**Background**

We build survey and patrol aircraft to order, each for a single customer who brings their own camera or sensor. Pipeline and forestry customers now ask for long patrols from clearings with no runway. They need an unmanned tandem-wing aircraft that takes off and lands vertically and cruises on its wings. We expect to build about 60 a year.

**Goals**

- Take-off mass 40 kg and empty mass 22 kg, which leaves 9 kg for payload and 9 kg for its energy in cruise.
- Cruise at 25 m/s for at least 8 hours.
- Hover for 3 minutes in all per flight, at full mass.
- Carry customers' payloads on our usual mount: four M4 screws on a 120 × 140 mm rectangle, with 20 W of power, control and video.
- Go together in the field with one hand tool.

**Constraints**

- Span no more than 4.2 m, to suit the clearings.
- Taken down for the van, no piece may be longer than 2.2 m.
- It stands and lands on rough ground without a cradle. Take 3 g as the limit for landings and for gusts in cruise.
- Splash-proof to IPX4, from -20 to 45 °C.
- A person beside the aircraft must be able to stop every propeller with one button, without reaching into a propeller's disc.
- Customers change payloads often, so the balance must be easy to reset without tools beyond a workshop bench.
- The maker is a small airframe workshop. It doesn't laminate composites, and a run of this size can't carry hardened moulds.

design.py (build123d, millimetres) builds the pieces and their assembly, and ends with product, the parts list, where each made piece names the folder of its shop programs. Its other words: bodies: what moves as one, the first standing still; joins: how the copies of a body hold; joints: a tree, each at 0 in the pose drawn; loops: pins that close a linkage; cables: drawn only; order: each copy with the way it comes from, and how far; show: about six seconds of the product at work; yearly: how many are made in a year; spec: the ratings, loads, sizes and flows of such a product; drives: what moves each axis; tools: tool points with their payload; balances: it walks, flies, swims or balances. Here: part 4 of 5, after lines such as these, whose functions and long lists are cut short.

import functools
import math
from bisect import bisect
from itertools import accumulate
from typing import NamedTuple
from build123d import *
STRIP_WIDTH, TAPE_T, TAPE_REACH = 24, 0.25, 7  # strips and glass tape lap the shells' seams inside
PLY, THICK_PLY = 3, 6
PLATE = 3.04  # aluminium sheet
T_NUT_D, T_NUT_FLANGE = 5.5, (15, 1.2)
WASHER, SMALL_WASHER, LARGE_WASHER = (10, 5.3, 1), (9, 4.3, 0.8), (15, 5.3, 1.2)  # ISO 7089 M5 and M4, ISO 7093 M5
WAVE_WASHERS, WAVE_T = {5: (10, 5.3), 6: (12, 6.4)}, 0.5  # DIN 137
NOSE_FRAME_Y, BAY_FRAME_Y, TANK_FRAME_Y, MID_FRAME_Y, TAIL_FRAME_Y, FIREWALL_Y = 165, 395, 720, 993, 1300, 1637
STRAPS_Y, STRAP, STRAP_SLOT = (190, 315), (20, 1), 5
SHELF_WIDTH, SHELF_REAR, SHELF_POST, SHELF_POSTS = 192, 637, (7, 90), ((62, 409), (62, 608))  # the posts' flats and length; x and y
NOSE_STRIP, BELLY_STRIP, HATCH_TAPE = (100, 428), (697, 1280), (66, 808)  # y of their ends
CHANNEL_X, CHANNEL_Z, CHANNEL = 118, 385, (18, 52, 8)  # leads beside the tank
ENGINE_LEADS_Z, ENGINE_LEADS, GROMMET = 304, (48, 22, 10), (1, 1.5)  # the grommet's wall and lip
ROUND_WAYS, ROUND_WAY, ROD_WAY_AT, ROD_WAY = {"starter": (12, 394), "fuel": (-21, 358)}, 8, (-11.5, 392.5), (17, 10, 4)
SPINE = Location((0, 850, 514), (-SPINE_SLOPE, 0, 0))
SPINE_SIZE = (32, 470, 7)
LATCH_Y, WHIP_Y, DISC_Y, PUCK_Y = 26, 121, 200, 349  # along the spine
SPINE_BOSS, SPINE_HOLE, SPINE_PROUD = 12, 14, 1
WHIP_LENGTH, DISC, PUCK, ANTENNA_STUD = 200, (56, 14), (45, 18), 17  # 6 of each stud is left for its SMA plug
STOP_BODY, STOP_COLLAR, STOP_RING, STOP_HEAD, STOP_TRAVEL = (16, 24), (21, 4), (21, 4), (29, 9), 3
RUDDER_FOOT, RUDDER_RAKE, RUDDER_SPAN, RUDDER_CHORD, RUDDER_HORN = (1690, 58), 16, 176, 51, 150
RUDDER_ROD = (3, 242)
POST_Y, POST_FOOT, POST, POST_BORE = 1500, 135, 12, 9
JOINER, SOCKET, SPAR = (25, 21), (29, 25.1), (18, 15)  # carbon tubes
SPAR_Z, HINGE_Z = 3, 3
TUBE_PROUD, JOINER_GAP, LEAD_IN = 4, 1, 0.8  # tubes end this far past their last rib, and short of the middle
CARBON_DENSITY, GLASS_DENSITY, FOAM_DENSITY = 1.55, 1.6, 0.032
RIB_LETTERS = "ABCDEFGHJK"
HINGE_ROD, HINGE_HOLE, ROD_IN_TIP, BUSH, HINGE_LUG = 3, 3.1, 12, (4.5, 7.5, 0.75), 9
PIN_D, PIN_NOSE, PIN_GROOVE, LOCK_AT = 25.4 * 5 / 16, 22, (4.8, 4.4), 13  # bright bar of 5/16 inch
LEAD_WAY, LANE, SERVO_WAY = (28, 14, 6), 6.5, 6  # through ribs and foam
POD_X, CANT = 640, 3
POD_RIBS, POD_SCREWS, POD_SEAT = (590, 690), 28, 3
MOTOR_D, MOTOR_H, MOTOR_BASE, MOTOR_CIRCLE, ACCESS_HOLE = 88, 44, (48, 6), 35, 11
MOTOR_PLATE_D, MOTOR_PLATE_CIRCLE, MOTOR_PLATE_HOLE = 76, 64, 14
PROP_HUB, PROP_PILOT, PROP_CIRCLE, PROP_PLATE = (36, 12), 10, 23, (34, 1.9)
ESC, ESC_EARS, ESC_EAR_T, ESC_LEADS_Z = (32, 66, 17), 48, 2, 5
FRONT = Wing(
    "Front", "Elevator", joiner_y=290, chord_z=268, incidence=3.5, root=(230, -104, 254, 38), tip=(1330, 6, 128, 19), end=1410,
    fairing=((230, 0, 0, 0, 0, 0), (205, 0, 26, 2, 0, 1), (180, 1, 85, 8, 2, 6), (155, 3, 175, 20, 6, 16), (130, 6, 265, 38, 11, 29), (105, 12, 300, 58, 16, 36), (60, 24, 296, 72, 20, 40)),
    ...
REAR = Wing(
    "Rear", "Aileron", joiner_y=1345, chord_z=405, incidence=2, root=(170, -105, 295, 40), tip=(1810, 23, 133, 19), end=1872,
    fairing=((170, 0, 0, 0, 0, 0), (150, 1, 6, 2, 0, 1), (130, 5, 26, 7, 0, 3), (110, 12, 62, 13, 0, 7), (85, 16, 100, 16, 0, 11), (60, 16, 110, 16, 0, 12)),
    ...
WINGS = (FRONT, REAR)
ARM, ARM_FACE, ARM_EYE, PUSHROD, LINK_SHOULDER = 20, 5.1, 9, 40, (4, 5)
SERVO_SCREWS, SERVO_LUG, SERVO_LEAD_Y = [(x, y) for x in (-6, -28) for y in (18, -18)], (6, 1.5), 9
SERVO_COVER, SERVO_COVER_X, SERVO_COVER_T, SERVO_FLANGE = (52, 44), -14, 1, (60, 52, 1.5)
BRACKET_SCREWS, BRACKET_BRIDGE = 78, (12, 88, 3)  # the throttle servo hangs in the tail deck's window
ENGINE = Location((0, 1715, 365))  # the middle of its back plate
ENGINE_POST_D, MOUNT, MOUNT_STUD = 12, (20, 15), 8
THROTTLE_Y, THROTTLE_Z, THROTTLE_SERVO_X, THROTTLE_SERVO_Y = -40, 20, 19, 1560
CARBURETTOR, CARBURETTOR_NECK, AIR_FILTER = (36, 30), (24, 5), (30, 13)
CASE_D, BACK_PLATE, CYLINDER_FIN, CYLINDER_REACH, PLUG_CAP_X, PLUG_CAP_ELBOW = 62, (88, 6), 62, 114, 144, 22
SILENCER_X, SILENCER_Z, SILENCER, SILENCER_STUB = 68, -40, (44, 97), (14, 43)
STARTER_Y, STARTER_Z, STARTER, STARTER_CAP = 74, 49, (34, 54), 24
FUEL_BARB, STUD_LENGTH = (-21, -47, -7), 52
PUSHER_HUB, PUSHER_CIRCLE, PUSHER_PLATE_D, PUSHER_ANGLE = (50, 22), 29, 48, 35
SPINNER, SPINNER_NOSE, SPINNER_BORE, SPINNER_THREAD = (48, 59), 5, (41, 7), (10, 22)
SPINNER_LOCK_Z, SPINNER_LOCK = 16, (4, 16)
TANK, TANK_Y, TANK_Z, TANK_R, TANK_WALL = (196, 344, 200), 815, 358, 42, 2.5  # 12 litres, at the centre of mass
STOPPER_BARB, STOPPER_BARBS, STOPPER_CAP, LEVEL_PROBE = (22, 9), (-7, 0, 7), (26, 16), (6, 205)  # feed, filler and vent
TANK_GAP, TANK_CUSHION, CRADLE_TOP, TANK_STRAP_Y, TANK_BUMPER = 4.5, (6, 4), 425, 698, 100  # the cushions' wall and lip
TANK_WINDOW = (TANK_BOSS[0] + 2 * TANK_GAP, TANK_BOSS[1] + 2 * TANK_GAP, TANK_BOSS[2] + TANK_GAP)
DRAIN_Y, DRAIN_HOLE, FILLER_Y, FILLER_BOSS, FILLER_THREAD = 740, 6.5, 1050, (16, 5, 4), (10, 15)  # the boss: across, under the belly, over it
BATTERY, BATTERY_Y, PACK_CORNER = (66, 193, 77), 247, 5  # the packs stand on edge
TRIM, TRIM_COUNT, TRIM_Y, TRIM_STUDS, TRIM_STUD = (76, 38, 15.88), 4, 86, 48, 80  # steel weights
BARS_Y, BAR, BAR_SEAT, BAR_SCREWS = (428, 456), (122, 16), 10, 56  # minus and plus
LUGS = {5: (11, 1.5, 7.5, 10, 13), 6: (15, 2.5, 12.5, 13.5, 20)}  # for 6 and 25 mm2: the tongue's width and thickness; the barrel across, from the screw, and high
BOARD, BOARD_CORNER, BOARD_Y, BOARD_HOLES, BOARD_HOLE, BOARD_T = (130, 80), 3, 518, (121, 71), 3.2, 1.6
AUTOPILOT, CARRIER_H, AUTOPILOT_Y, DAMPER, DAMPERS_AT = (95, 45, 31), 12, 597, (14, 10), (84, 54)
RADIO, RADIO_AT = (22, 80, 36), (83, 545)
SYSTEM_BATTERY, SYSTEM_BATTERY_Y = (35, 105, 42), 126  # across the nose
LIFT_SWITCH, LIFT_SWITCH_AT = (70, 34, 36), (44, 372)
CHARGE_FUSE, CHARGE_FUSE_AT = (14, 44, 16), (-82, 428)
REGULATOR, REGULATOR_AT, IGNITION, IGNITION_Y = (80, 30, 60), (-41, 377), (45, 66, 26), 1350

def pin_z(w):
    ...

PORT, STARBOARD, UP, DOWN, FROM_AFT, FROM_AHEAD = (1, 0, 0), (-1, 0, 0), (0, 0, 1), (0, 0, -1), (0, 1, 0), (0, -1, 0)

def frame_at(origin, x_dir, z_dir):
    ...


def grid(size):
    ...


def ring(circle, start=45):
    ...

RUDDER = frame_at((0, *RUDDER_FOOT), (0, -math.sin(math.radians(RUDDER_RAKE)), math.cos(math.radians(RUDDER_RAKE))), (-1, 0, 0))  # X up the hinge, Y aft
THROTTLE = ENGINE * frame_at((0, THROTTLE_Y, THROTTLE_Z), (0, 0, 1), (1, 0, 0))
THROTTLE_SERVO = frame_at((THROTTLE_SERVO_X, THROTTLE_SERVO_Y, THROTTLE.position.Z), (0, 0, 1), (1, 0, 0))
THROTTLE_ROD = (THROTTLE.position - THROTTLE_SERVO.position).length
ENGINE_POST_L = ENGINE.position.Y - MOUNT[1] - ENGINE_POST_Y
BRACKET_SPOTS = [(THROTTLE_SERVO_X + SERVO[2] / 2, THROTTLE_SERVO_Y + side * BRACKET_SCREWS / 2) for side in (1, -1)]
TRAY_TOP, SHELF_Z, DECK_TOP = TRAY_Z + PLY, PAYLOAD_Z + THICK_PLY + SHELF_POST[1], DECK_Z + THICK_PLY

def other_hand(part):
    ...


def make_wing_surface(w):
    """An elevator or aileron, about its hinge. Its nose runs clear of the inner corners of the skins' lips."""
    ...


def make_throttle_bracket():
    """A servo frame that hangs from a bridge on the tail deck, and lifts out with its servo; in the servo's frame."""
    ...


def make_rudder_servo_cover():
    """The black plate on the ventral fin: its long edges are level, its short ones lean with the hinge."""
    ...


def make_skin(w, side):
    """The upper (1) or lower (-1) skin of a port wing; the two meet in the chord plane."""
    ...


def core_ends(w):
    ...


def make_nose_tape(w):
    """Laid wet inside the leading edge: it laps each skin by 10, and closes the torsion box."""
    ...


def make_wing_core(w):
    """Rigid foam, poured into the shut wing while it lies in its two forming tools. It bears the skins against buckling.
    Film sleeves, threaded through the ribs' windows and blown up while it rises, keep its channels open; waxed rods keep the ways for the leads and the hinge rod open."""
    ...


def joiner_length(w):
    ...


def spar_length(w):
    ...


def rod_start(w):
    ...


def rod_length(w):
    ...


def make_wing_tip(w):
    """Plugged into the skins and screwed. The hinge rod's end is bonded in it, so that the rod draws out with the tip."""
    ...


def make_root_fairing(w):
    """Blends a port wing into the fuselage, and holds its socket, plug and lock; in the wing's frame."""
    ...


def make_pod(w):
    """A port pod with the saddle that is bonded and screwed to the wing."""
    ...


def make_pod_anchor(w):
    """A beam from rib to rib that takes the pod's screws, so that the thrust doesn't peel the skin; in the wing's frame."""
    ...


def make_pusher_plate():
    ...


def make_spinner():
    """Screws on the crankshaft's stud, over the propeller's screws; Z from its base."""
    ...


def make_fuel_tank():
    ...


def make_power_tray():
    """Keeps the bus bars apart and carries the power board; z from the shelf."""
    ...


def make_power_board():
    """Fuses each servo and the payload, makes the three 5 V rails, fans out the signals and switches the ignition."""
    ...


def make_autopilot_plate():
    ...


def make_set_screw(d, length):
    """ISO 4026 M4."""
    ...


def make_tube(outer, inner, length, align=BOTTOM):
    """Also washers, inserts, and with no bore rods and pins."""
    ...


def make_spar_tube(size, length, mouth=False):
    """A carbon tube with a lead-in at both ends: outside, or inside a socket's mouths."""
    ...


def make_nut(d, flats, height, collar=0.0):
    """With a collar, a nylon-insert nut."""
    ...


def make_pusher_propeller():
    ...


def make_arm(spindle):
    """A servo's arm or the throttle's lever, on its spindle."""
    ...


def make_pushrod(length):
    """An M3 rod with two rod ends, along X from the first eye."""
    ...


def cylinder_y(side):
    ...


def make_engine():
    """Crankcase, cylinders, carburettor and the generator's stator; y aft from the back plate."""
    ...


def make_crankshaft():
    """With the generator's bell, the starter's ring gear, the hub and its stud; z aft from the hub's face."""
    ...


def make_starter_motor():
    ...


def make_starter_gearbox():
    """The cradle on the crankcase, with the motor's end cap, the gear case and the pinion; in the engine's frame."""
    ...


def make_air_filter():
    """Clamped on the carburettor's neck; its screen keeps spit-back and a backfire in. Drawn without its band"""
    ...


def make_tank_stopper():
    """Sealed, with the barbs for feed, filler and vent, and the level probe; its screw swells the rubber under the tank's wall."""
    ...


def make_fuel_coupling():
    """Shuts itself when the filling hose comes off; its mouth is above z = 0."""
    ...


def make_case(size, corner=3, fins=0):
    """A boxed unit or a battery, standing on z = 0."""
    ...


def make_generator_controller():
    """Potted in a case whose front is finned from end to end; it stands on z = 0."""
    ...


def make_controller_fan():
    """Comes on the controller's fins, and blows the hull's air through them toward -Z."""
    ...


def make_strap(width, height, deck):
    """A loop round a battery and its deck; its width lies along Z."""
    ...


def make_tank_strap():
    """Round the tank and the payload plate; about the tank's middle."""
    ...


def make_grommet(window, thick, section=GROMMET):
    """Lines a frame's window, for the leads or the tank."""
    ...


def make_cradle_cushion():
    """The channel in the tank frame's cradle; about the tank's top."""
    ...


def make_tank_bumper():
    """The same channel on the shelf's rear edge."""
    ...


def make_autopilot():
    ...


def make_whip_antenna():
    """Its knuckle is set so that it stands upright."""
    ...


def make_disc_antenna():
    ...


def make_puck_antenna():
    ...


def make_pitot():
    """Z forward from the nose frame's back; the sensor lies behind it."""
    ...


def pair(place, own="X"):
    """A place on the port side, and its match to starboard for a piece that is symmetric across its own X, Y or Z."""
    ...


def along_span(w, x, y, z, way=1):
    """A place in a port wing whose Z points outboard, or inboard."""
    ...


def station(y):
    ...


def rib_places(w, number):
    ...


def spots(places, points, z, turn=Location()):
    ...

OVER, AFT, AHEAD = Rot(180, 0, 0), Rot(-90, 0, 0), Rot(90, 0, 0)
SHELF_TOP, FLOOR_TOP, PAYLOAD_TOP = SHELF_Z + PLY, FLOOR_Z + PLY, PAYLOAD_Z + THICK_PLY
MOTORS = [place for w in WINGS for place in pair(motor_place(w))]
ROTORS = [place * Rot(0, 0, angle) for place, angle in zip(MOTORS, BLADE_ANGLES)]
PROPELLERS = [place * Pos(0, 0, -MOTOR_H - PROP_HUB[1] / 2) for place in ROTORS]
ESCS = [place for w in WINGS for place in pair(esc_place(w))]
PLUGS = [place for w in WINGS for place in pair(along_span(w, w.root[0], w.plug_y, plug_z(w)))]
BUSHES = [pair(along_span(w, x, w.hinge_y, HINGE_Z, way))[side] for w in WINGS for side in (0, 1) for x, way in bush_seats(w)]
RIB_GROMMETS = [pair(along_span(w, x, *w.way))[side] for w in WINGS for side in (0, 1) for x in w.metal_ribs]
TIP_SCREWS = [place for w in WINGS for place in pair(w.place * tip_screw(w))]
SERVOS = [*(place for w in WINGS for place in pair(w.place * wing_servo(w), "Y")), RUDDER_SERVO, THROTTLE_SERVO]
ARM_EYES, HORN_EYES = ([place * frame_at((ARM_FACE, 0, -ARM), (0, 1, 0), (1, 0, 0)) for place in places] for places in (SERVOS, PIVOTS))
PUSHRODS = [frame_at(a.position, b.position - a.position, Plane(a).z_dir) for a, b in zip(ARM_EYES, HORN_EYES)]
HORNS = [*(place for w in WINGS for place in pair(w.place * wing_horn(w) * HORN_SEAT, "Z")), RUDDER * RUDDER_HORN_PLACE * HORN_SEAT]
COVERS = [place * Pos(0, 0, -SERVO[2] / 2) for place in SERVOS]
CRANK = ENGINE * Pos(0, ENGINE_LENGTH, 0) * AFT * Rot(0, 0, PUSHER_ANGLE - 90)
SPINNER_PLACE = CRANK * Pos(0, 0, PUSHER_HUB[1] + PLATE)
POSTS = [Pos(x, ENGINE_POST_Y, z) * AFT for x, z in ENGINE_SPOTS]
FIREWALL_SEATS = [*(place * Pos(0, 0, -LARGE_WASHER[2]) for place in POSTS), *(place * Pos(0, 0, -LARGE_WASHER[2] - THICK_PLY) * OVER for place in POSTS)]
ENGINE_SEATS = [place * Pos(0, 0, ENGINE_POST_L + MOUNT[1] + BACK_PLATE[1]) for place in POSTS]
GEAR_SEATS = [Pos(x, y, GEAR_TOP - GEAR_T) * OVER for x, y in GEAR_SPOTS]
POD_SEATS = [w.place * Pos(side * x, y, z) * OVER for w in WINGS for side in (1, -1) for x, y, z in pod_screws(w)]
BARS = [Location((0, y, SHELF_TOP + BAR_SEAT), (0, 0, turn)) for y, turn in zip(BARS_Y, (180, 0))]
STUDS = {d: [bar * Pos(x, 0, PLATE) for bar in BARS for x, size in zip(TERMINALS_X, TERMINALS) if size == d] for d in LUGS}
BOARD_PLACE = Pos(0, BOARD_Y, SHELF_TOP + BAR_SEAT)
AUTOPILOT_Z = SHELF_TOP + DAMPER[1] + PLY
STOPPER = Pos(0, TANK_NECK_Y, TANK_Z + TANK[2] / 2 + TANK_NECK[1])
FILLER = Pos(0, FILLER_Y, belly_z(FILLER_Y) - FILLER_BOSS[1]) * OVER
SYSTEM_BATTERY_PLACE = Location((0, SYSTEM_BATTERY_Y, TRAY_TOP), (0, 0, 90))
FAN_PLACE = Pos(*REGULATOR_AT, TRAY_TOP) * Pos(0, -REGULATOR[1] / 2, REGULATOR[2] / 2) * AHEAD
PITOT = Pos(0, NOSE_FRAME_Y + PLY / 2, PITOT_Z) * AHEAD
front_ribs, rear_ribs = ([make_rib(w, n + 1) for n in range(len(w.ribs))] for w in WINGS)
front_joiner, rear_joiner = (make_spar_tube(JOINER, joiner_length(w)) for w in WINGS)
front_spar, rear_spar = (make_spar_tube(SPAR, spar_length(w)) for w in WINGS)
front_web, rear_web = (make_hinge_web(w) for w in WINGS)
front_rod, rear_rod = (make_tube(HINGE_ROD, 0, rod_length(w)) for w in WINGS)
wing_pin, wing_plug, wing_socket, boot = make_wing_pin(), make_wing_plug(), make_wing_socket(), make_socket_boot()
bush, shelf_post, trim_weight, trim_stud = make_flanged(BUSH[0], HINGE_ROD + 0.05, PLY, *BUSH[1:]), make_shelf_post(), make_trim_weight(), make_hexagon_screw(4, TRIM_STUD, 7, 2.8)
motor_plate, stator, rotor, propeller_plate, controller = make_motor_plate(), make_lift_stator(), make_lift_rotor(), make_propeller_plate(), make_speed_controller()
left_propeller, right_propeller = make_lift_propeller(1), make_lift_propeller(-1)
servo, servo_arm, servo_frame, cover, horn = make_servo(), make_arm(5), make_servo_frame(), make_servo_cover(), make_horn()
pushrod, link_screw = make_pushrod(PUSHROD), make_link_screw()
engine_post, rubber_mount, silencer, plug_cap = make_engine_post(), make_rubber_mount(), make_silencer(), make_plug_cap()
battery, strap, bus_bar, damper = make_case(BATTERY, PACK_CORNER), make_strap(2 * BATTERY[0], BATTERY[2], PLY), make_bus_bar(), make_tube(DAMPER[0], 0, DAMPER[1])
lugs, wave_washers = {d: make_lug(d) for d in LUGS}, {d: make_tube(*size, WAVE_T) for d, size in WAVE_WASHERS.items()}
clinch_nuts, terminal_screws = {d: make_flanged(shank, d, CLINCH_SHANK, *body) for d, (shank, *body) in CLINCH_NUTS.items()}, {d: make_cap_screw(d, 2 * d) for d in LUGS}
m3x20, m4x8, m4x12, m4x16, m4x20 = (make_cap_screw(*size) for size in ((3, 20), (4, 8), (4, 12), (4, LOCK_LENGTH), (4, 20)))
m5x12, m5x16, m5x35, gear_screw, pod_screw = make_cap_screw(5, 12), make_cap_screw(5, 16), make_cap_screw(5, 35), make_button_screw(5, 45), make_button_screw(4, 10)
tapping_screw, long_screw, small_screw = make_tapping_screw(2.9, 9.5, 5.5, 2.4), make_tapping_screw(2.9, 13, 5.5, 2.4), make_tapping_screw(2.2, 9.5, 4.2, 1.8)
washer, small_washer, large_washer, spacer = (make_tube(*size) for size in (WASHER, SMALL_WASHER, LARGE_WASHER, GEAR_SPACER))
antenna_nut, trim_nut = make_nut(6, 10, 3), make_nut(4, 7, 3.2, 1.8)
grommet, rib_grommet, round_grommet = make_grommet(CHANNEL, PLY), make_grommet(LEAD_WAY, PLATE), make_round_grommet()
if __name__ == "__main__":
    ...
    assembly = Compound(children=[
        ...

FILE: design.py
        RUDDER * Pos(RUDDER_SPAN + 10, 0, 0) * Rot(0, -90, 0) * make_tube(RUDDER_ROD[0], 0, RUDDER_ROD[1]),  # Rudder rod-1
        along_span(FRONT, -FRONT.root[0], 0, FRONT.joiner_z) * make_spar_tube(SOCKET, 2 * FRONT.root[0], mouth=True),  # Front joiner socket-1
        *[place * front_joiner for place in pair(along_span(FRONT, JOINER_GAP, 0, FRONT.joiner_z))],  # Front joiner
        *[place * front_spar for place in pair(along_span(FRONT, FRONT.spar_ribs[0] - TUBE_PROUD, FRONT.spar_y, SPAR_Z))],  # Front spar
        *[place * front_web for place in pair(FRONT.place * station(FRONT.web_y), "Z")],  # Front hinge web
        *[place * front_rod for place in pair(along_span(FRONT, rod_start(FRONT), FRONT.hinge_y, HINGE_Z))],  # Front hinge rod
        *[place * front_ribs[0] for place in rib_places(FRONT, 1)],  # Front rib A
        *[place * front_ribs[1] for place in rib_places(FRONT, 2)],  # Front rib B
        *[place * front_ribs[2] for place in rib_places(FRONT, 3)],  # Front rib C
        *[place * front_ribs[3] for place in rib_places(FRONT, 4)],  # Front rib D
        *[place * front_ribs[4] for place in rib_places(FRONT, 5)],  # Front rib E
        *[place * front_ribs[5] for place in rib_places(FRONT, 6)],  # Front rib F
        *[place * front_ribs[6] for place in rib_places(FRONT, 7)],  # Front rib G
        *[place * front_ribs[7] for place in rib_places(FRONT, 8)],  # Front rib H
        FRONT.place * make_skin(FRONT, 1),  # Front port upper skin-1
        FRONT.place * other_hand(make_skin(FRONT, 1)),  # Front starboard upper skin-1
        FRONT.place * make_skin(FRONT, -1),  # Front port lower skin-1
        FRONT.place * other_hand(make_skin(FRONT, -1)),  # Front starboard lower skin-1
        FRONT.place * make_nose_tape(FRONT),  # Front port nose tape-1
        FRONT.place * other_hand(make_nose_tape(FRONT)),  # Front starboard nose tape-1
        FRONT.place * make_wing_core(FRONT),  # Front port core-1
        FRONT.place * other_hand(make_wing_core(FRONT)),  # Front starboard core-1
        FRONT.place * make_wing_tip(FRONT),  # Front port tip-1
        FRONT.place * other_hand(make_wing_tip(FRONT)),  # Front starboard tip-1
        FRONT.place * make_root_fairing(FRONT),  # Front port fairing-1
        FRONT.place * other_hand(make_root_fairing(FRONT)),  # Front starboard fairing-1
        Location() * make_pod(FRONT),  # Front port pod-1
        Location() * other_hand(make_pod(FRONT)),  # Front starboard pod-1
        FRONT.place * make_pod_anchor(FRONT),  # Front port anchor-1
        FRONT.place * other_hand(make_pod_anchor(FRONT)),  # Front starboard anchor-1
        FRONT.place * Pos(0, FRONT.hinge_y, HINGE_Z) * make_wing_surface(FRONT),  # Port elevator-1
        FRONT.place * Pos(0, FRONT.hinge_y, HINGE_Z) * other_hand(make_wing_surface(FRONT)),  # Starboard elevator-1
        along_span(REAR, -REAR.root[0], 0, REAR.joiner_z) * make_spar_tube(SOCKET, 2 * REAR.root[0], mouth=True),  # Rear joiner socket-1
        *[place * rear_joiner for place in pair(along_span(REAR, JOINER_GAP, 0, REAR.joiner_z))],  # Rear joiner
        *[place * rear_spar for place in pair(along_span(REAR, REAR.spar_ribs[0] - TUBE_PROUD, REAR.spar_y, SPAR_Z))],  # Rear spar
        *[place * rear_web for place in pair(REAR.place * station(REAR.web_y), "Z")],  # Rear hinge web
        *[place * rear_rod for place in pair(along_span(REAR, rod_start(REAR), REAR.hinge_y, HINGE_Z))],  # Rear hinge rod
        *[place * rear_ribs[0] for place in rib_places(REAR, 1)],  # Rear rib A
        *[place * rear_ribs[1] for place in rib_places(REAR, 2)],  # Rear rib B
        *[place * rear_ribs[2] for place in rib_places(REAR, 3)],  # Rear rib C
        *[place * rear_ribs[3] for place in rib_places(REAR, 4)],  # Rear rib D
        *[place * rear_ribs[4] for place in rib_places(REAR, 5)],  # Rear rib E
        *[place * rear_ribs[5] for place in rib_places(REAR, 6)],  # Rear rib F
        *[place * rear_ribs[6] for place in rib_places(REAR, 7)],  # Rear rib G
        *[place * rear_ribs[7] for place in rib_places(REAR, 8)],  # Rear rib H
        *[place * rear_ribs[8] for place in rib_places(REAR, 9)],  # Rear rib J
        *[place * rear_ribs[9] for place in rib_places(REAR, 10)],  # Rear rib K
        REAR.place * make_skin(REAR, 1),  # Rear port upper skin-1
        REAR.place * other_hand(make_skin(REAR, 1)),  # Rear starboard upper skin-1
        REAR.place * make_skin(REAR, -1),  # Rear port lower skin-1
        REAR.place * other_hand(make_skin(REAR, -1)),  # Rear starboard lower skin-1
        REAR.place * make_nose_tape(REAR),  # Rear port nose tape-1
        REAR.place * other_hand(make_nose_tape(REAR)),  # Rear starboard nose tape-1
        REAR.place * make_wing_core(REAR),  # Rear port core-1
        REAR.place * other_hand(make_wing_core(REAR)),  # Rear starboard core-1
        REAR.place * make_wing_tip(REAR),  # Rear port tip-1
        REAR.place * other_hand(make_wing_tip(REAR)),  # Rear starboard tip-1
        REAR.place * make_root_fairing(REAR),  # Rear port fairing-1
        REAR.place * other_hand(make_root_fairing(REAR)),  # Rear starboard fairing-1
        Location() * make_pod(REAR),  # Rear port pod-1
        Location() * other_hand(make_pod(REAR)),  # Rear starboard pod-1
        REAR.place * make_pod_anchor(REAR),  # Rear port anchor-1
        REAR.place * other_hand(make_pod_anchor(REAR)),  # Rear starboard anchor-1
        REAR.place * Pos(0, REAR.hinge_y, HINGE_Z) * make_wing_surface(REAR),  # Port aileron-1
        REAR.place * Pos(0, REAR.hinge_y, HINGE_Z) * other_hand(make_wing_surface(REAR)),  # Starboard aileron-1
        *[place * wing_pin for w in WINGS for place in pair(along_span(w, w.root[0] - PIN_NOSE, w.pin_y, pin_z(w)))],  # Wing pin
        *[place * Pos(0, 0, POD_SEAT) * pod_screw for place in POD_SEATS],  # Pod screw
        *[place * wing_plug for place in PLUGS],  # Wing plug
        *[place * wing_socket for place in PLUGS],  # Wing socket
        *[place * boot for place in PLUGS],  # Socket boot
        *[place * rib_grommet for place in RIB_GROMMETS],  # Rib grommet
        *[place * bush for place in BUSHES],  # Hinge bush
        *[place * tapping_screw for place in TIP_SCREWS],  # Tip screw
        *[place * servo for place in SERVOS],  # Servo
        *[place * servo_arm for place in SERVOS],  # Servo arm
        *[place * servo_frame for place in SERVOS[:4]],  # Servo frame
        THROTTLE_SERVO * make_throttle_bracket(),  # Throttle bracket-1
        *[Pos(x, y, DECK_TOP + BRACKET_BRIDGE[2]) * tapping_screw for x, y in BRACKET_SPOTS],  # Bracket screw
        *[place * cover for place in (*COVERS[:4], COVERS[5])],  # Servo cover
        COVERS[4] * make_rudder_servo_cover(),  # Rudder servo cover-1
        *[place * small_screw for place in spots(COVERS, SERVO_SCREWS, -SERVO_COVER_T, OVER)],  # Cover screw
        *[place * horn for place in HORNS],  # Horn
        *[place * pushrod for place in PUSHRODS[:5]],  # Pushrod
        PUSHRODS[5] * make_pushrod(THROTTLE_ROD),  # Throttle rod-1
        *[place * link_screw for place in (*ARM_EYES, *HORN_EYES)],  # Link screw
        *[place * motor_plate for place in MOTORS],  # Motor plate
        *[place * tapping_screw for place in spots(MOTORS, ring(MOTOR_PLATE_CIRCLE), 0, OVER)],  # Plate screw
        *[place * stator for place in MOTORS],  # Lift stator
        *[place * rotor for place in ROTORS],  # Lift rotor
        *[place * m4x8 for place in spots(MOTORS, ring(MOTOR_CIRCLE), PLATE)],  # Motor screw
        *[place * right_propeller for place in (PROPELLERS[0], PROPELLERS[3])],  # Clockwise propeller
        *[place * left_propeller for place in (PROPELLERS[1], PROPELLERS[2])],  # Anticlockwise propeller
        *[place * Pos(0, 0, -PROP_HUB[1] / 2) * OVER * propeller_plate for place in PROPELLERS],  # Propeller plate
        *[place * m3x20 for place in spots(PROPELLERS, ring(PROP_CIRCLE), -PROP_HUB[1] / 2 - PROP_PLATE[1], OVER)],  # Propeller screw
        *[place * controller for place in ESCS],  # Speed controller
        *[place * tapping_screw for place in spots(ESCS, [(ESC_EARS / 2, 0), (-ESC_EARS / 2, 0)], -ESC_EAR_T, OVER)],  # Controller screw
        *[place * engine_post for place in POSTS],  # Engine post
        *[place * Pos(0, 0, ENGINE_POST_L) * rubber_mount for place in POSTS],  # Rubber mount
        *[place * large_washer for place in FIREWALL_SEATS],  # Large washer
        *[place * washer for place in (*ENGINE_SEATS, *GEAR_SEATS)],  # Washer
        *[place * Pos(0, 0, LARGE_WASHER[2]) * m5x16 for place in FIREWALL_SEATS[4:]],  # Post screw
        *[place * Pos(0, 0, WASHER[2]) * m5x12 for place in ENGINE_SEATS],  # Engine screw
        ENGINE * make_engine(),  # Engine-1
        ENGINE * Pos(0, THROTTLE_Y - CARBURETTOR[1] / 2, 0) * AHEAD * make_air_filter(),  # Air filter-1
        CRANK * make_crankshaft(),  # Crankshaft-1
        THROTTLE * make_arm(THROTTLE_Z - 2),  # Throttle lever-1
        ENGINE * Pos(0, STARTER_Y, STARTER_Z) * AFT * make_starter_motor(),  # Starter motor-1
        ENGINE * make_starter_gearbox(),  # Starter gearbox-1
        *[ENGINE * Pos(side * SILENCER_X, cylinder_y(side), SILENCER_Z) * silencer for side in (1, -1)],  # Silencer
        *[ENGINE * frame_at((side * (CYLINDER_REACH + 4), cylinder_y(side), 0), (0, 1, 0), (side, 0, 0)) * plug_cap for side in (1, -1)],  # Plug cap
        CRANK * Pos(0, 0, PUSHER_HUB[1] / 2) * OVER * make_pusher_propeller(),  # Pusher propeller-1
        CRANK * Pos(0, 0, PUSHER_HUB[1]) * make_pusher_plate(),  # Pusher plate-1
        *[place * m5x35 for place in spots([CRANK], ring(PUSHER_CIRCLE), PUSHER_HUB[1] + PLATE)],  # Pusher screw
        SPINNER_PLACE * make_spinner(),  # Spinner-1
        SPINNER_PLACE * frame_at((SPINNER_THREAD[0] / 2 + SPINNER_LOCK[1], 0, SPINNER_LOCK_Z), (0, 1, 0), (1, 0, 0)) * make_set_screw(*SPINNER_LOCK),  # Spinner set screw-1
        Pos(0, TANK_Y, TANK_Z) * make_fuel_tank(),  # Fuel tank-1
        station(MID_FRAME_Y) * Pos(0, TANK_Z) * make_grommet(TANK_WINDOW, PLY, TANK_CUSHION),  # Tank cushion-1
        station(TANK_FRAME_Y) * Pos(0, TANK_Z + TANK[2] / 2) * make_cradle_cushion(),  # Cradle cushion-1
        Pos(0, SHELF_REAR, SHELF_Z) * make_tank_bumper(),  # Tank bumper-1
        Pos(0, TANK_STRAP_Y, TANK_Z) * AHEAD * make_tank_strap(),  # Tank strap-1
        STOPPER * make_tank_stopper(),  # Tank stopper-1
        FILLER * make_fuel_coupling(),  # Fuel coupling-1
        FILLER * Pos(0, 0, -sum(FILLER_BOSS[1:])) * OVER * make_nut(FILLER_THREAD[0], 16, 5),  # Coupling nut-1
        Pos(*REGULATOR_AT, TRAY_TOP) * make_generator_controller(),  # Generator controller-1
        FAN_PLACE * make_controller_fan(),  # Controller fan-1
        Pos(0, IGNITION_Y, FLOOR_TOP) * make_case(IGNITION),  # Ignition unit-1
        *[Pos(side * BATTERY[0] / 2, BATTERY_Y, TRAY_TOP) * battery for side in (1, -1)],  # Lift battery
        *[Pos(0, y, TRAY_TOP) * AHEAD * strap for y in STRAPS_Y],  # Battery strap
        SYSTEM_BATTERY_PLACE * make_case(SYSTEM_BATTERY, PACK_CORNER),  # System battery-1
        SYSTEM_BATTERY_PLACE * AHEAD * make_strap(SYSTEM_BATTERY[0], SYSTEM_BATTERY[2], THICK_PLY),  # Short strap-1
        Pos(*LIFT_SWITCH_AT, TRAY_TOP) * make_case(LIFT_SWITCH, fins=7),  # Lift switch-1
        Pos(*CHARGE_FUSE_AT, SHELF_TOP) * make_case(CHARGE_FUSE),  # Charge fuse-1
        Pos(0, 0, SHELF_TOP) * make_power_tray(),  # Power tray-1
        *[place * bus_bar for place in BARS],  # Bus bar
        *[place * long_screw for place in spots(BARS, [(BAR_SCREWS, 0), (-BAR_SCREWS, 0)], PLATE)],  # Bar screw
        *[place * Pos(0, 0, -PLATE) * OVER * clinch_nuts[5] for place in STUDS[5]],  # Terminal nut
        *[place * lugs[5] for place in STUDS[5]],  # Cable lug
        *[place * Pos(0, 0, LUGS[5][1]) * wave_washers[5] for place in STUDS[5]],  # Spring washer
        *[place * Pos(0, 0, LUGS[5][1] + WAVE_T) * terminal_screws[5] for place in STUDS[5]],  # Terminal screw
        *[place * Pos(0, 0, -PLATE) * OVER * clinch_nuts[6] for place in STUDS[6]],  # Main nut
        *[place * lugs[6] for place in STUDS[6]],  # Main lug
        *[place * Pos(0, 0, LUGS[6][1]) * wave_washers[6] for place in STUDS[6]],  # Main washer
        *[place * Pos(0, 0, LUGS[6][1] + WAVE_T) * terminal_screws[6] for place in STUDS[6]],  # Main screw
        BOARD_PLACE * make_power_board(),  # Power board-1
        *[place * tapping_screw for place in spots([BOARD_PLACE], grid(BOARD_HOLES), BOARD_T)],  # Board screw
        *[Pos(x, AUTOPILOT_Y + y, SHELF_TOP) * damper for x, y in grid(DAMPERS_AT)],  # Gel damper
        Pos(0, AUTOPILOT_Y, AUTOPILOT_Z - PLY) * make_autopilot_plate(),  # Autopilot plate-1
        Pos(0, AUTOPILOT_Y, AUTOPILOT_Z) * make_autopilot(),  # Autopilot-1
        Pos(*RADIO_AT, SHELF_TOP) * make_case(RADIO, fins=4),  # Radio-1
        SPINE * Pos(0, WHIP_Y, SPINE_PROUD) * make_whip_antenna(),  # Whip antenna-1
        SPINE * Pos(0, DISC_Y, SPINE_PROUD) * make_disc_antenna(),  # Disc antenna-1
        SPINE * Pos(0, PUCK_Y, SPINE_PROUD) * make_puck_antenna(),  # Puck antenna-1
        *[SPINE * Pos(0, y, -SPINE_SIZE[2]) * OVER * antenna_nut for y in (WHIP_Y, DISC_Y, PUCK_Y)],  # Antenna nut
        PITOT * make_pitot(),  # Pitot probe-1
    ])


# ================================================================ the product
GREY = "#d9dde3 paint"  # two-part polyurethane, on both sides of the shells: it keeps petrol off the polycarbonate
HALVES = [(w, side) for w in WINGS for side in ("port", "starboard")]
CONTROLS = [*(f"{side} {w.surface.lower()}" for w, side in HALVES), "rudder", "throttle"]
LIFTS = [f"{w.name.lower()} {side} rotor" for w, side in HALVES]
PROPELLER_COPIES = ["Clockwise propeller-1", "Anticlockwise propeller-1", "Anticlockwise propeller-2", "Clockwise propeller-2"]
SURFACE_COPIES = [*(f"{side.capitalize()} {w.surface.lower()}-1" for w, side in HALVES), "Rudder-1", "Throttle lever-1"]
ROD_COPIES = [*(f"Pushrod-{n}" for n in range(1, 6)), "Throttle rod-1"]
COVER_COPIES = [*(f"Servo cover-{n}" for n in range(1, 5)), "Rudder servo cover-1", "Servo cover-5"]
ENGINE_COPIES = ["Engine-1", "Crankshaft-1", "Throttle lever-1", "Starter motor-1", "Starter gearbox-1", "Silencer-1", "Silencer-2", "Plug cap-1", "Plug cap-2"]
SHELLS, HATCH = ["Port fuselage half-1", "Starboard fuselage half-1"], ["Port hatch half-1", "Starboard hatch half-1"]


def copies(name, count, lot=0):
    """Names of a lot of copies; lot 1 of 4 is numbers 5 to 8."""
    return [f"{name}-{lot * count + k + 1}" for k in range(count)]


def xyz(vector):
    return [round(c, 4) for c in vector]


def z_of(place, way=1):
    return xyz(Plane(place).z_dir * way)


def x_of(place, way=1):
    return xyz(Plane(place).x_dir * way)


def made(material, finish, *names):
    return {name: {"folder": name.lower().replace(" ", "_"), "material": material, "finish": finish} for name in names}


def bought(name, finish, material, grams, *threads):
    return {"bought": name, "finish": finish, "material": material, "grams": grams, **({"threads": list(threads)} if threads else {})}


def thread(d, start, end, male=False):
    return {"male": male, "d": d, "pitch": {3: 0.5, 4: 0.7, 5: 0.8, 6: 1, 10: 1.5, 16: 1}[d], "from": list(start), "to": list(end)}


def carbon(size, length, plies=""):
    grams = round(math.pi / 4 * (size[0] ** 2 - size[1] ** 2) * length * CARBON_DENSITY / 1000)
    return bought(f"roll-wrapped carbon fibre tube {size[0]} x {size[1]} x {length:g}{plies}" if size[1] else f"carbon fibre rod {size[0]} x {length:g}", "black plastic", "carbon fibre", grams)


def glass_tape(width, ends):
    return bought(f"woven glass tape {width} wide in polyurethane adhesive, cut to length", "white fabric", "glass fabric", round(width * TAPE_T * (ends[1] - ends[0]) * GLASS_DENSITY / 1000))


def handed(*what):
    return [f"{w.name} {side} {piece}" for w, side in HALVES for piece in what]


def ribs_of(metal):
    return [f"{w.name} rib {letter}" for w in WINGS for x, letter in zip(w.ribs, RIB_LETTERS) if (x in w.metal_ribs) == metal]


LIFT_MOTOR = "brushless outrunner motor 8120 170 rpm/V 44 V, 4.6 kW peak"
SERVO_NAME = "digital wing servo 12 mm 14.8 V 1.5 N m, 1.4 A stalled, metal gears, sealed"
STOP_NAME = "emergency stop switch 16 mm, latching, two normally closed contacts 24 V 2 A, sealed"
CORE_LITRES = {"Front": 2.2, "Rear": 3.6}
ENGINE_NAME = "petrol motor 60 cc 3.5 kW: two-stroke opposed twin with carburettor, silencers, starter and 300 W generator"
REGULATOR_NAME = "starter-generator controller 300 W, 50 V 6 A and 16 V 3 A out, with charge limiter and speed output, potted and sealed, with heat sink and fan 12 V 1 W"
ARM_THREAD = thread(3, (ARM_FACE, 0, -ARM), (ARM_FACE - PLATE, 0, -ARM))

STUD_THREAD = thread(6, (0, 0, 0), (0, 0, -ANTENNA_STUD), male=True)
PIECES = {
    **made("PC", GREY, "Port fuselage half", "Starboard fuselage half", "Port hatch half", "Starboard hatch half", *handed("upper skin", "lower skin")),
    **made("PC", GREY, "Servo cover"),
    **made("PC", "black plastic", "Rudder servo cover"),
    **made("PC", "clear", *(f"{w.name} hinge web" for w in WINGS)),
    **made("PA12", "#e8c31c paint", "Stop pad"),
    **made("PA12", GREY, "Tail cover", "Payload cover", "Ventral fin", "Rudder", "Gear saddle", *handed("fairing", "pod", "tip"), *(name[:-2] for name in SURFACE_COPIES[:4])),
    **made("PA12", "white plastic", "Hatch nose block", "Hatch lug", "Nose plate", "Spine", "Nose strip", "Belly strip", "Servo frame", "Throttle bracket", "Power tray", *handed("anchor")),
    **made("plywood", "birch", "Front hatch arch", "Rear hatch arch", "Nose frame", "Bay frame", "Tank frame", "Mid frame", "Tail frame", "Firewall", "Front keel", "Rear keel",
           "Nose sill", "Front sill", "Rear sill", "Nose deck", "Battery tray", "Avionics shelf", "Payload plate", "Payload rail", "Tail floor", "Tail deck", "Autopilot plate", *ribs_of(metal=False)),
    **made("aluminium 7075-T6", GREY, "Landing gear"),
    **made("aluminium 6061-T6", "aluminium", *ribs_of(metal=True), "Gear plate", "Motor plate", "Propeller plate", "Pusher plate", "Horn", "Wing pin", "Engine post"),
    **made("acetal (POM)", "black plastic", "Spinner"),
    **made("HDPE", "white plastic", "Fuel tank"),
    **made("copper", "copper", "Bus bar"),
    **made("mild steel S235", "zinc steel", "Trim weight"),
    **made("FR4", "green plastic", "Power board"),
    **{f"{w.name} joiner": carbon(JOINER, joiner_length(w), ", half of its plies at 45 degrees") for w in WINGS},  # they take two thirds of the rotor's twist to the root ribs
    **{f"{w.name} joiner socket": carbon(SOCKET, 2 * w.root[0]) for w in WINGS},
    **{f"{w.name} spar": carbon(SPAR, spar_length(w)) for w in WINGS},
    **{f"{w.name} hinge rod": carbon((HINGE_ROD, 0), rod_length(w)) for w in WINGS},
    **{f"{w.name} {side} core": bought("two-part rigid polyurethane foam, 32 kg/m3", "#e9dca4 foam", "PU foam", round(1000 * CORE_LITRES[w.name] * FOAM_DENSITY)) for w, side in HALVES},
    **{f"{w.name} {side} nose tape": glass_tape(20, core_ends(w)) for w, side in HALVES},
    "Hatch tape": glass_tape(STRIP_WIDTH, HATCH_TAPE),
    "Fin post": carbon((POST, POST_BORE), DECK_TOP - POST_FOOT),
    "Rudder rod": carbon((RUDDER_ROD[0], 0), RUDDER_ROD[1]),
    **{name: {"bought": size, "finish": "brass" if name == "Insert" else "stainless steel"} for size, names in {
        "ISO4762 M3x20 with thread lock": ["Propeller screw"], "ISO4762 M4x8 with thread lock": ["Motor screw"], "ISO4762 M5x12 with thread lock": ["Engine screw"],
        "ISO4762 M5x16 with thread lock": ["Post screw"], "ISO4762 M5x35 with thread lock": ["Pusher screw"], "ISO7380 M5x45 with thread lock": ["Gear screw"],
        "ISO4035 M6 with thread lock": ["Antenna nut"], "ISO4762 M4x12 with nylon patch": ["Hatch screw"], "ISO4762 M4x16 with nylon patch": ["Payload screw", "Lock screw"],
        "ISO4762 M4x20 with nylon patch": ["Tail cover screw"], "ISO7380 M4x10 with nylon patch": ["Pod screw", "Shelf screw"], "ISO4026 M4x16 with nylon patch": ["Spinner set screw"],
        "ISO4762 M5x10": ["Terminal screw"], "DIN137 M5": ["Spring washer"], "CLINCH M5": ["Terminal nut"], "ISO4762 M6x12": ["Main screw"], "DIN137 M6": ["Main washer"], "CLINCH M6": ["Main nut"],
        f"ISO4017 M4x{TRIM_STUD} with thread lock": ["Trim stud"], "ISO7089 M4": ["Trim washer"], "ISO10511 M4": ["Trim nut"], "ISO4035 M10 with thread lock": ["Coupling nut"],
        "ISO7089 M5": ["Washer"], "INSERT M4x6": ["Insert"], "TAPPING 2.2x9.5": ["Cover screw"], "TAPPING 2.9x13": ["Bar screw"],
        "TAPPING 2.9x9.5": ["Plate screw", "Controller screw", "Board screw", "Tip screw", "Bracket screw"]}.items() for name in names},
    "Shelf post": bought(f"hexagon stand-off M4 x {SHELF_POST[1]}, male and female", "aluminium", "aluminium", 10,
                         thread(4, (0, 0, 0), (0, 0, -THICK_PLY), male=True), thread(4, (0, 0, SHELF_POST[1]), (0, 0, SHELF_POST[1] - 10))),
    "Large washer": bought("large washer ISO 7093 M5", "stainless steel", "stainless steel", 1.5),
    "Gear spacer": bought("aluminium spacer 10 x 5.3 x 30", "aluminium", "aluminium", 4.6),
    "T-nut": bought("drive-in T-nut M4 x 6", "zinc steel", "steel", 2, thread(4, (0, 0, T_NUT_FLANGE[1]), (0, 0, -THICK_PLY))),
    "Link screw": bought("shoulder screw M3, shoulder 4 x 5, with thread lock", "stainless steel", "stainless steel", 1.3, thread(3, (0, 0, 0), (0, 0, -3), male=True)),
    "Hinge bush": bought("flanged plain bearing 3 x 4.5 x 3", "bronze", "sintered bronze", 0.4),
    "Pushrod": bought(f"M3 pushrod with two rod ends, {PUSHROD} between the eyes", "black plastic", "steel", 4),
    "Throttle rod": bought(f"M3 pushrod with two rod ends, {THROTTLE_ROD:.0f} between the eyes", "black plastic", "steel", 8),
    "Servo": bought(SERVO_NAME, "black plastic", "aluminium", 32),
    "Servo arm": bought(SERVO_NAME, "#b3203c paint", "aluminium", 3, ARM_THREAD),
    "Wing plug": bought("keyed mixed-contact plug, 2 x 120 A and 4 signal pins", "#d8a21b plastic", "PA6", 14),
    "Wing socket": bought("keyed mixed-contact socket, 2 x 120 A and 4 signal pins", "#d8a21b plastic", "PA6", 16),
    "Socket boot": bought("rubber boot for the mixed-contact socket", "black rubber", "silicone rubber", 2),
    "Lift stator": bought(LIFT_MOTOR, "copper", "aluminium", 380, *(thread(4, (x, y, 0), (x, y, -MOTOR_BASE[1])) for x, y in ring(MOTOR_CIRCLE))),
    "Lift rotor": bought(LIFT_MOTOR, "black paint", "aluminium", 270, *(thread(3, (x, y, -MOTOR_H), (x, y, 8 - MOTOR_H)) for x, y in ring(PROP_CIRCLE))),
    "Clockwise propeller": bought("carbon propeller 28 x 9.2 inch, clockwise", "#38393b plastic", "carbon fibre", 100),
    "Anticlockwise propeller": bought("carbon propeller 28 x 9.2 inch, anticlockwise", "#38393b plastic", "carbon fibre", 100),
    "Speed controller": bought("brushless speed controller 12S 50 V 120 A, opto-isolated, sealed", "black paint", "aluminium", 90),
    "Engine": bought(ENGINE_NAME, "aluminium", "aluminium", 1250),
    "Crankshaft": bought(ENGINE_NAME, "steel", "steel", 520, thread(10, (0, 0, STUD_LENGTH - SPINNER_THREAD[1]), (0, 0, STUD_LENGTH), male=True), *(thread(5, (x, y, 0), (x, y, -13)) for x, y in ring(PUSHER_CIRCLE))),
    "Throttle lever": bought(ENGINE_NAME, "brass", "brass", 8, ARM_THREAD),
    "Starter motor": bought(ENGINE_NAME, "#b3203c paint", "steel", 210),
    "Starter gearbox": bought(ENGINE_NAME, "black paint", "aluminium", 140),
    "Silencer": bought(ENGINE_NAME, "aluminium", "aluminium", 85),
    "Plug cap": bought(ENGINE_NAME, "stainless steel", "stainless steel", 25),
    "Rubber mount": bought("silicone anti-vibration mount 20 x 15, M5 stud and M5 bush", "black rubber", "silicone rubber", 14, thread(5, (0, 0, 0), (0, 0, -MOUNT_STUD), male=True), thread(5, (0, 0, MOUNT[1]), (0, 0, MOUNT[1] - 7))),
    "Pusher propeller": bought("beech pusher propeller 22 x 14 inch", "#8a6137 paint", "beech", 110),
    "Air filter": bought("carburettor air filter with flame screen and band clamp", "black foam", "stainless steel", 10),
    "Tank stopper": bought("expanding petrol tank stopper 25 with roll-over vent valve, felt pickup and level sensor 5 V 0.1 W", "black rubber", "rubber NBR", 50),
    "Fuel coupling": bought("self-sealing petrol filling coupling, bulkhead M10", "aluminium", "aluminium", 12, thread(FILLER_THREAD[0], (0, 0, 0), (0, 0, -FILLER_THREAD[1]), male=True)),
    **{name: bought(f"foam edge channel {TANK_CUSHION[0]} thick for a panel of {PLY}, cut to length", "black foam", "NBR foam", grams) for name, grams in (("Tank cushion", 8), ("Cradle cushion", 10), ("Tank bumper", 2))},
    **{f"{side} hatch seal": bought("self-adhesive lip seal strip, cut to length", "black rubber", "rubber EPDM", 28) for side in ("Port", "Starboard")},
    "Charge fuse": bought("fuse 58 V 15 A in its holder", "black plastic", "PA6", 12),
    "Generator controller": bought(REGULATOR_NAME, "black paint", "aluminium", 210),
    "Controller fan": bought(REGULATOR_NAME, "black plastic", "PA6", 25),
    "Ignition unit": bought("twin capacitor-discharge ignition 5 V 0.65 A, potted and sealed", "aluminium", "aluminium", 150),
    "Lift battery": bought("lithium polymer battery 6S 22.2 V 16 Ah 30 C with protection and thermistor", "#26324a plastic", "lithium polymer", 1990),
    "System battery": bought("lithium polymer battery 4S 14.8 V 3 Ah with protection and thermistor", "#26324a plastic", "lithium polymer", 300),
    "Battery strap": {**bought("hook-and-loop strap 20 x 500", "black fabric", "fabric", 9), "flexible": True},
    "Short strap": {**bought("hook-and-loop strap 20 x 200", "black fabric", "fabric", 4), "flexible": True},
    "Tank strap": {**bought("hook-and-loop strap 20 x 900", "black fabric", "fabric", 16), "flexible": True},
    "Lift switch": bought("solid-state battery switch 60 V, 250 A and 500 A for 30 s, with precharge, electronic fuse and voltage and current sensor", "#c0281e paint", "aluminium", 130),
    "Stop switch": bought(STOP_NAME, "black plastic", "PA6", 14, thread(STOP_BODY[0], (0, 0, 0), (0, 0, -10), male=True)),
    "Stop button": bought(STOP_NAME, "#c0281e plastic", "PA6", 6),
    "Stop ring": bought("locking ring M16 x 1", "black plastic", "PA6", 1, thread(STOP_BODY[0], (0, 0, 0), (0, 0, -STOP_RING[1]))),
    "Payload socket": bought("keyed panel socket 12 mm, 12 pins, 2 A", "black plastic", "PA6", 9),
    "Grommet": bought(f"oval grommet {CHANNEL[0]} x {CHANNEL[1]} for a panel of {PLY}", "black rubber", "rubber NBR", 1.5),
    "Rib grommet": bought(f"oval grommet {LEAD_WAY[0]} x {LEAD_WAY[1]} for a panel of {PLY}", "black rubber", "rubber NBR", 0.8),
    "Firewall grommet": bought(f"blind oval grommet {ENGINE_LEADS[0]} x {ENGINE_LEADS[1]} for a panel of {THICK_PLY}", "black rubber", "rubber FKM", 4),
    "Rod grommet": bought(f"oval grommet {ROD_WAY[0]} x {ROD_WAY[1]} for a panel of {THICK_PLY}", "black rubber", "rubber FKM", 0.6),
    "Round grommet": bought(f"grommet {ROUND_WAY} for a panel of {THICK_PLY}", "black rubber", "rubber FKM", 0.4),
    "Cable lug": bought("upright tubular cable lug 6 mm2 M5", "tin", "copper", 4),
    "Main lug": bought("upright tubular cable lug 25 mm2 M6", "tin", "copper", 14),
    "Gel damper": bought("self-adhesive gel damper 14 x 10", "#3c78c8 plastic", "silicone", 2),
    "Autopilot": bought("autopilot with three inertial units, RTK receiver and two supply inputs, 5 V 3 W", "#d8641e plastic", "aluminium", 95),
    "Radio": bought("data and video radio 5.8 GHz, 5 V 6 W", "aluminium", "aluminium", 90),
    "Whip antenna": bought("whip antenna 5.8 GHz with bulkhead base", "black plastic", "ABS", 28, STUD_THREAD),
    "Disc antenna": bought("RTK satellite antenna 56 mm", "white plastic", "ABS", 35, STUD_THREAD),
    "Puck antenna": bought("satellite receiver and compass puck 5 V 0.3 W", "black plastic", "ABS", 32, STUD_THREAD),
    "Pitot probe": bought("pitot probe 4 mm with airspeed sensor 5 V 0.1 W", "aluminium", "aluminium", 14),
    "Latch": bought("sprung hatch latch", "brass", "brass", 9),  # the spring inside it keeps the pin in the hatch's lug
    "Latch pin": bought("sprung hatch latch", "stainless steel", "stainless steel", 4),
}


def put(names, way, travel, **more):
    return {"put": [names] if isinstance(names, str) else list(names), "from": list(way), "travel": travel, **more}


def first(name):
    return {"put": [name]}


def group(name, way, travel, *steps, **more):
    """Built aside, then put as one."""
    return [{"group": name, "steps": list(steps)}, put("@" + name, way, travel, **more)]


def glued(name, *others):
    return [[name, other, "glue"] for other in others]


def servo_steps(n):
    """A servo goes into its frame, and four screws clamp its lugs under the cover."""
    out = z_of(SERVOS[n], -1)
    return [put([f"Servo-{n + 1}", f"Servo arm-{n + 1}"], out, 40), put(COVER_COPIES[n], out, 30), put(copies("Cover screw", 4, n), out, 15)]


def link_steps(n):
    side = x_of(SERVOS[n])
    return [put(ROD_COPIES[n], side, 10), put([f"Link screw-{n + 1}", f"Link screw-{n + 7}"], side, 12)]


def half_wing(n):
    """The joins of half wing n, and the steps that build it and plug it in."""
    w, side = HALVES[n]
    k, own = n % 2 + 1, lambda piece: f"{w.name} {side} {piece}-1"
    out, back = (PORT, STARBOARD) if side == "port" else (STARBOARD, PORT)
    up, down, below = z_of(w.place), z_of(w.place, -1), z_of(MOTORS[n], -1)
    ribs = {x: f"{w.name} rib {letter}-{k}" for x, letter in zip(w.ribs, RIB_LETTERS)}
    joiner, spar, web, skins = f"{w.name} joiner-{k}", f"{w.name} spar-{k}", f"{w.name} hinge web-{k}", (own("upper skin"), own("lower skin"))
    pin, plug, socket, boot, frame = (f"{name}-{n + 1}" for name in ("Wing pin", "Wing plug", "Wing socket", "Socket boot", "Servo frame"))
    bushes, surface, grommets = copies("Hinge bush", 4, n), SURFACE_COPIES[n], dict(zip(w.metal_ribs, copies("Rib grommet", 2, n)))
    anchor, inserts = own("anchor"), [f"Insert-{7 + 2 * n + k}" for k in (0, 1)]
    aft = xyz(Plane(w.place).y_dir)

    def rib_steps(low, high, travel):
        steps = []
        for x in (x for x in w.ribs if low < x <= high):
            steps += group(f"{w.name} {side} rib {x}", out, travel, first(ribs[x]), put(grommets[x], out, 10)) if x in grommets else [put(ribs[x], out, travel)]
        return steps

    # The spar is bonded in the two metal ribs only. Outboard it is waxed, and slides in ribs and foam as the skins grow and shrink.
    joins = [
        *glued(joiner, *(rib for x, rib in ribs.items() if x <= w.joiner_rib)), *glued(spar, *(ribs[x] for x in w.metal_ribs)),
        *glued(anchor, *skins, *(ribs[x] for x in POD_RIBS)), *([insert, anchor, "press"] for insert in inserts), *([grommet, ribs[x], "press"] for x, grommet in grommets.items()),
        *glued(web, *ribs.values()), *glued(pin, ribs[w.ribs[0]], ribs[w.ribs[1]]), *glued(plug, ribs[w.ribs[0]]),
        *(join for skin in skins for join in glued(skin, web, own("nose tape"), own("core"), *ribs.values())), *glued(skins[1], skins[0], own("pod"), frame),
        *glued(surface, *bushes, f"Horn-{n + 1}"), *glued(own("tip"), f"{w.name} hinge rod-{k}"),
        *glued(own("fairing"), SHELLS[k - 1], f"{w.name} joiner socket-1", boot), *glued(boot, socket), [f"Insert-{n + 1}", own("fairing"), "press"]]  # inserts are melted in
    # The skins lie in their forming tools, which shut on each other and hold the rims flush and the wing true
    steps = [
        first(joiner), *rib_steps(0, POD_RIBS[0], w.joiner_rib), put(spar, out, w.joiner_rib),
        *group(f"{w.name} {side} anchor", out, w.spar_ribs[1], first(anchor), put(inserts, down, 15)),
        *rib_steps(POD_RIBS[0], w.ribs[-2], w.spar_ribs[1]), put(pin, back, 120), put(plug, back, 20), put(web, down, 40), put(ribs[w.ribs[-1]], up, 30),
        put(own("nose tape"), xyz(-Vector(aft)), 30), put(skins[0], up, 60), *group(f"{CONTROLS[n]} lower skin", down, 60, first(skins[1]), put(frame, up, 30)),
        {"put": [own("core")], "in_place": "poured"}, put(own("pod"), out, w.tip[0] - POD_X + 100), put(copies("Pod screw", 2, n), down, 30),
        *group(f"{CONTROLS[n]} with bushes", aft, 70, first(surface), put(bushes[0], back, 10), put(bushes[3], out, 10),
               {"put": bushes[1:3], "path": [xyz(Vector(back) * (PLY + 0.3)), xyz(Vector(aft) * -20)]}),
        put(f"{w.name} hinge rod-{k}", out, rod_length(w) + 10), put(own("tip"), out, 40), put(f"Tip screw-{n + 1}", z_of(TIP_SCREWS[n]), 15),
        put(f"Horn-{n + 1}", z_of(SERVOS[n], -1), 30), *servo_steps(n), *link_steps(n),
        put(f"Motor plate-{n + 1}", below, 50), put(copies("Plate screw", 4, n), below, 40),
        put([f"Lift stator-{n + 1}", f"Lift rotor-{n + 1}"], below, 60), put(copies("Motor screw", 4, n), z_of(MOTORS[n]), 45),
        put(f"Speed controller-{n + 1}", z_of(ESCS[n], -1), 40), put(copies("Controller screw", 2, n), z_of(ESCS[n], -1), 30)]
    return {
        "joins": joins,
        "fairing": group(f"{w.name} {side} root", out, 200, first(own("fairing")), put(boot, out, 20), put(socket, out, 30), put(f"Insert-{n + 1}", down, 25)),
        "wing": [*group(f"{w.name} {side} wing", out, w.root[0] + 20, *steps), put(f"Lock screw-{n + 1}", down, 30)],
        "propeller": [put(PROPELLER_COPIES[n], below, 30), put(f"Propeller plate-{n + 1}", below, 20), put(copies("Propeller screw", 4, n), below, 30)]}


HALF_WINGS = [half_wing(n) for n in range(4)]
FRAMES = [f"{name}-1" for name in ("Nose frame", "Bay frame", "Tank frame", "Mid frame", "Tail frame", "Firewall")]
STRIPS, FIREWALL_GROMMETS = ["Nose strip-1", "Belly strip-1"], ["Firewall grommet-1", "Rod grommet-1", *copies("Round grommet", 2)]
SEALS, SILLS = ["Port hatch seal-1", "Starboard hatch seal-1"], [[f"Nose sill-{k}", f"Front sill-{k}", f"Rear sill-{k}"] for k in (1, 2)]
# Shells are bonded with a two-part polyurethane, which follows the nylon's greater expansion and doesn't craze polycarbonate.
JOINS = [
    *glued(SHELLS[0], SHELLS[1]), *(join for shell in SHELLS for join in glued(shell, *FRAMES, "Spine-1", *STRIPS, "Nose plate-1", "Nose deck-1", "Gear saddle-1", "Ventral fin-1")),
    *glued("Belly strip-1", "Tank frame-1"), *glued("Nose deck-1", "Nose frame-1"), *glued("Stop pad-1", SHELLS[1]),
    *(join for shell, seal, sills in zip(SHELLS, SEALS, SILLS) for join in glued(shell, seal, *sills)),
    *glued(HATCH[0], HATCH[1]), *(join for half in HATCH for join in glued(half, "Hatch tape-1", "Front hatch arch-1", "Rear hatch arch-1", "Hatch nose block-1", "Hatch lug-1")),
    *(join for keel in copies("Front keel", 2) for join in glued(keel, "Nose frame-1", "Bay frame-1", "Gear plate-1", "Battery tray-1", "Front joiner socket-1")),
    *(join for keel in copies("Rear keel", 2) for join in glued(keel, "Tail frame-1", "Firewall-1", "Tail floor-1", "Tail deck-1", "Rear joiner socket-1")),
    *glued("Payload plate-1", "Bay frame-1", "Tank frame-1", "Payload socket-1"),
    *(join for rail in copies("Payload rail", 2) for join in glued(rail, "Payload plate-1", "Bay frame-1", "Tank frame-1")),
    *glued("Tank frame-1", "Cradle cushion-1"), *glued("Mid frame-1", "Tank cushion-1"), *glued("Avionics shelf-1", "Power tray-1", "Tank bumper-1"), ["Air filter-1", "Engine-1", "clamp"],
    *glued("Spine-1", "Mid frame-1", "Tail frame-1", "Latch-1"), *glued("Pitot probe-1", "Nose frame-1"),
    *glued("Fin post-1", "Tail deck-1", "Tail floor-1", "Ventral fin-1"), *glued("Rudder rod-1", "Ventral fin-1"), *glued("Horn-5", "Rudder-1"),
    *glued("Tail floor-1", "Ignition unit-1"), *glued("Battery tray-1", "Generator controller-1", "Lift switch-1"), *glued("Avionics shelf-1", "Radio-1", "Charge fuse-1", *copies("Gel damper", 4)),
    *glued("Autopilot plate-1", "Autopilot-1", *copies("Gel damper", 4)),
    *([nut, plate, "press"] for nut, plate in zip(copies("T-nut", 12), ["Payload plate-1"] * 8 + ["Tail deck-1"] * 2 + ["Nose deck-1"] * 2)),
    *([nut, bar, "press"] for lot, bar in enumerate(copies("Bus bar", 2)) for nut in (*copies("Terminal nut", 4, lot), *copies("Main nut", 1, lot))),
    ["Insert-5", "Nose plate-1", "press"], ["Insert-6", "Spine-1", "press"], ["Tank stopper-1", "Fuel tank-1", "press"],
    *([grommet, frame, "press"] for grommet, frame in zip([*copies("Grommet", 4), *FIREWALL_GROMMETS], [*["Tank frame-1"] * 2, *["Mid frame-1"] * 2, *["Firewall-1"] * 4])),
    *([strap, held, "tie"] for strap in copies("Battery strap", 2) for held in ("Battery tray-1", *copies("Lift battery", 2))),
    ["Short strap-1", "Nose deck-1", "tie"], ["Short strap-1", "System battery-1", "tie"], ["Tank strap-1", "Payload plate-1", "tie"], ["Tank strap-1", "Fuel tank-1", "tie"],
    *(join for half in HALF_WINGS for join in half["joins"])]
LATCH_WAY = Plane(SPINE).y_dir
# Leads and hoses are laid before the shells and skins are shut, and the paint follows the bonding; neither is a step here
ORDER = [
    first("Front keel-1"), put("Gear plate-1", STARBOARD, 20), put("Front keel-2", STARBOARD, 20),
    *group("nose frame", FROM_AHEAD, 40, first("Nose frame-1"), put("Pitot probe-1", FROM_AFT, 160)),
    put("Front joiner socket-1", PORT, 320), put("Bay frame-1", FROM_AFT, 20), put("Battery tray-1", UP, 80),
    *group("nose deck", FROM_AHEAD, 40, first("Nose deck-1"), put(copies("T-nut", 2, 5), DOWN, 15), put(copies("Trim stud", 2), DOWN, TRIM_STUD + 10)),
    *group("payload plate", FROM_AFT, 20,
           first("Payload plate-1"), put([*copies("T-nut", 4), "Payload socket-1"], UP, 25), put(copies("T-nut", 4, 1), DOWN, 15), put(copies("Payload rail", 2), DOWN, 20)),
    *group("tank frame", FROM_AFT, 20, first("Tank frame-1"), put(copies("Grommet", 2), FROM_AFT, 20), put("Cradle cushion-1", UP, 200)), put("Nose strip-1", DOWN, 30),
    *group("belly strip", DOWN, 30, first("Belly strip-1"), put("Fuel coupling-1", DOWN, 30), put("Coupling nut-1", UP, 20)),
    *group("mid frame", UP, 30, first("Mid frame-1"), put([*copies("Grommet", 2, 1), "Tank cushion-1"], FROM_AFT, 20)),
    *group("spine", UP, 40,
           first("Spine-1"), put("Insert-6", UP, 20), put(["Latch-1", "Latch pin-1"], z_of(SPINE, -1), 30),
           put(["Whip antenna-1", "Disc antenna-1", "Puck antenna-1"], z_of(SPINE), 25), put(copies("Antenna nut", 3), z_of(SPINE, -1), 15)),
    *group("tail box", DOWN, 40,
           first("Rear keel-1"), put("Tail floor-1", STARBOARD, 20),
           *group("tail deck", STARBOARD, 20, first("Tail deck-1"), put(copies("T-nut", 2, 4), DOWN, 15)), put("Ignition unit-1", UP, 40),
           put("Rear keel-2", STARBOARD, 20), put("Rear joiner socket-1", PORT, 260), put("Tail frame-1", FROM_AHEAD, 20),
           *group("firewall", FROM_AFT, 30,
                  first("Firewall-1"), put(FIREWALL_GROMMETS, FROM_AFT, 15), put(copies("Large washer", 4), FROM_AFT, 10), put(copies("Engine post", 4), FROM_AFT, 20),
                  put(copies("Large washer", 4, 1), FROM_AHEAD, 10), put(copies("Post screw", 4), FROM_AHEAD, 25), put(copies("Rubber mount", 4), FROM_AFT, 20))),
    *group("port side", PORT, 260, first(SHELLS[0]), put([SEALS[0], *SILLS[0]], STARBOARD, 160)), *group("nose plate", STARBOARD, 60, first("Nose plate-1"), put("Insert-5", UP, 15)),
    *group("starboard side", STARBOARD, 260, first(SHELLS[1]), put([SEALS[1], *SILLS[1]], PORT, 160),
           *group("stop", STARBOARD, 40, first("Stop pad-1"), put(["Stop switch-1", "Stop button-1"], STARBOARD, 30), put("Stop ring-1", PORT, 30))),
    *(step for half in HALF_WINGS for step in half["fairing"]),
    *group("ventral fin", DOWN, 60,
           first("Ventral fin-1"), put("Rudder-1", xyz(Plane(RUDDER).y_dir), 70), put("Rudder rod-1", x_of(RUDDER, -1), 260), put("Horn-5", PORT, 20), *servo_steps(4), *link_steps(4)),
    put("Fin post-1", UP, 330), put("Gear saddle-1", DOWN, 40), put(copies("Gear spacer", 4), DOWN, 40), put("Landing gear-1", DOWN, 30),
    put(copies("Washer", 4, 1), DOWN, 10), put(copies("Gear screw", 4), DOWN, 50),
    *group("throttle servo", UP, 100, first("Throttle bracket-1"), *servo_steps(5)), put(copies("Bracket screw", 2), UP, 20),
    put("Throttle rod-1", xyz(Plane(PUSHRODS[5]).x_dir), 160), put("Link screw-6", UP, 40),
    *group("engine", FROM_AFT, 100, {"put": ENGINE_COPIES}, put("Air filter-1", FROM_AHEAD, 20)), put("Link screw-12", UP, 15), put(copies("Washer", 4), FROM_AFT, 10), put(copies("Engine screw", 4), FROM_AFT, 20),
    put("Tail cover-1", UP, 60), put(["Hatch screw-2", *copies("Tail cover screw", 2)], UP, 30), put("Payload cover-1", DOWN, 60), put(copies("Payload screw", 4), DOWN, 60),
    *(step for half in HALF_WINGS for step in half["wing"]),
    {"group": "tank", "steps": [first("Fuel tank-1"), put("Tank stopper-1", UP, LEVEL_PROBE[1] + 10)]},
    {"put": ["@tank"], "path": [[0, BAY_FRAME_Y + 8 + TANK[1] / 2 - TANK_Y, 0], [0, 0, 300]]}, {"put": ["Tank strap-1"], "in_place": "tied"}, put(copies("Shelf post", 4), UP, 280),
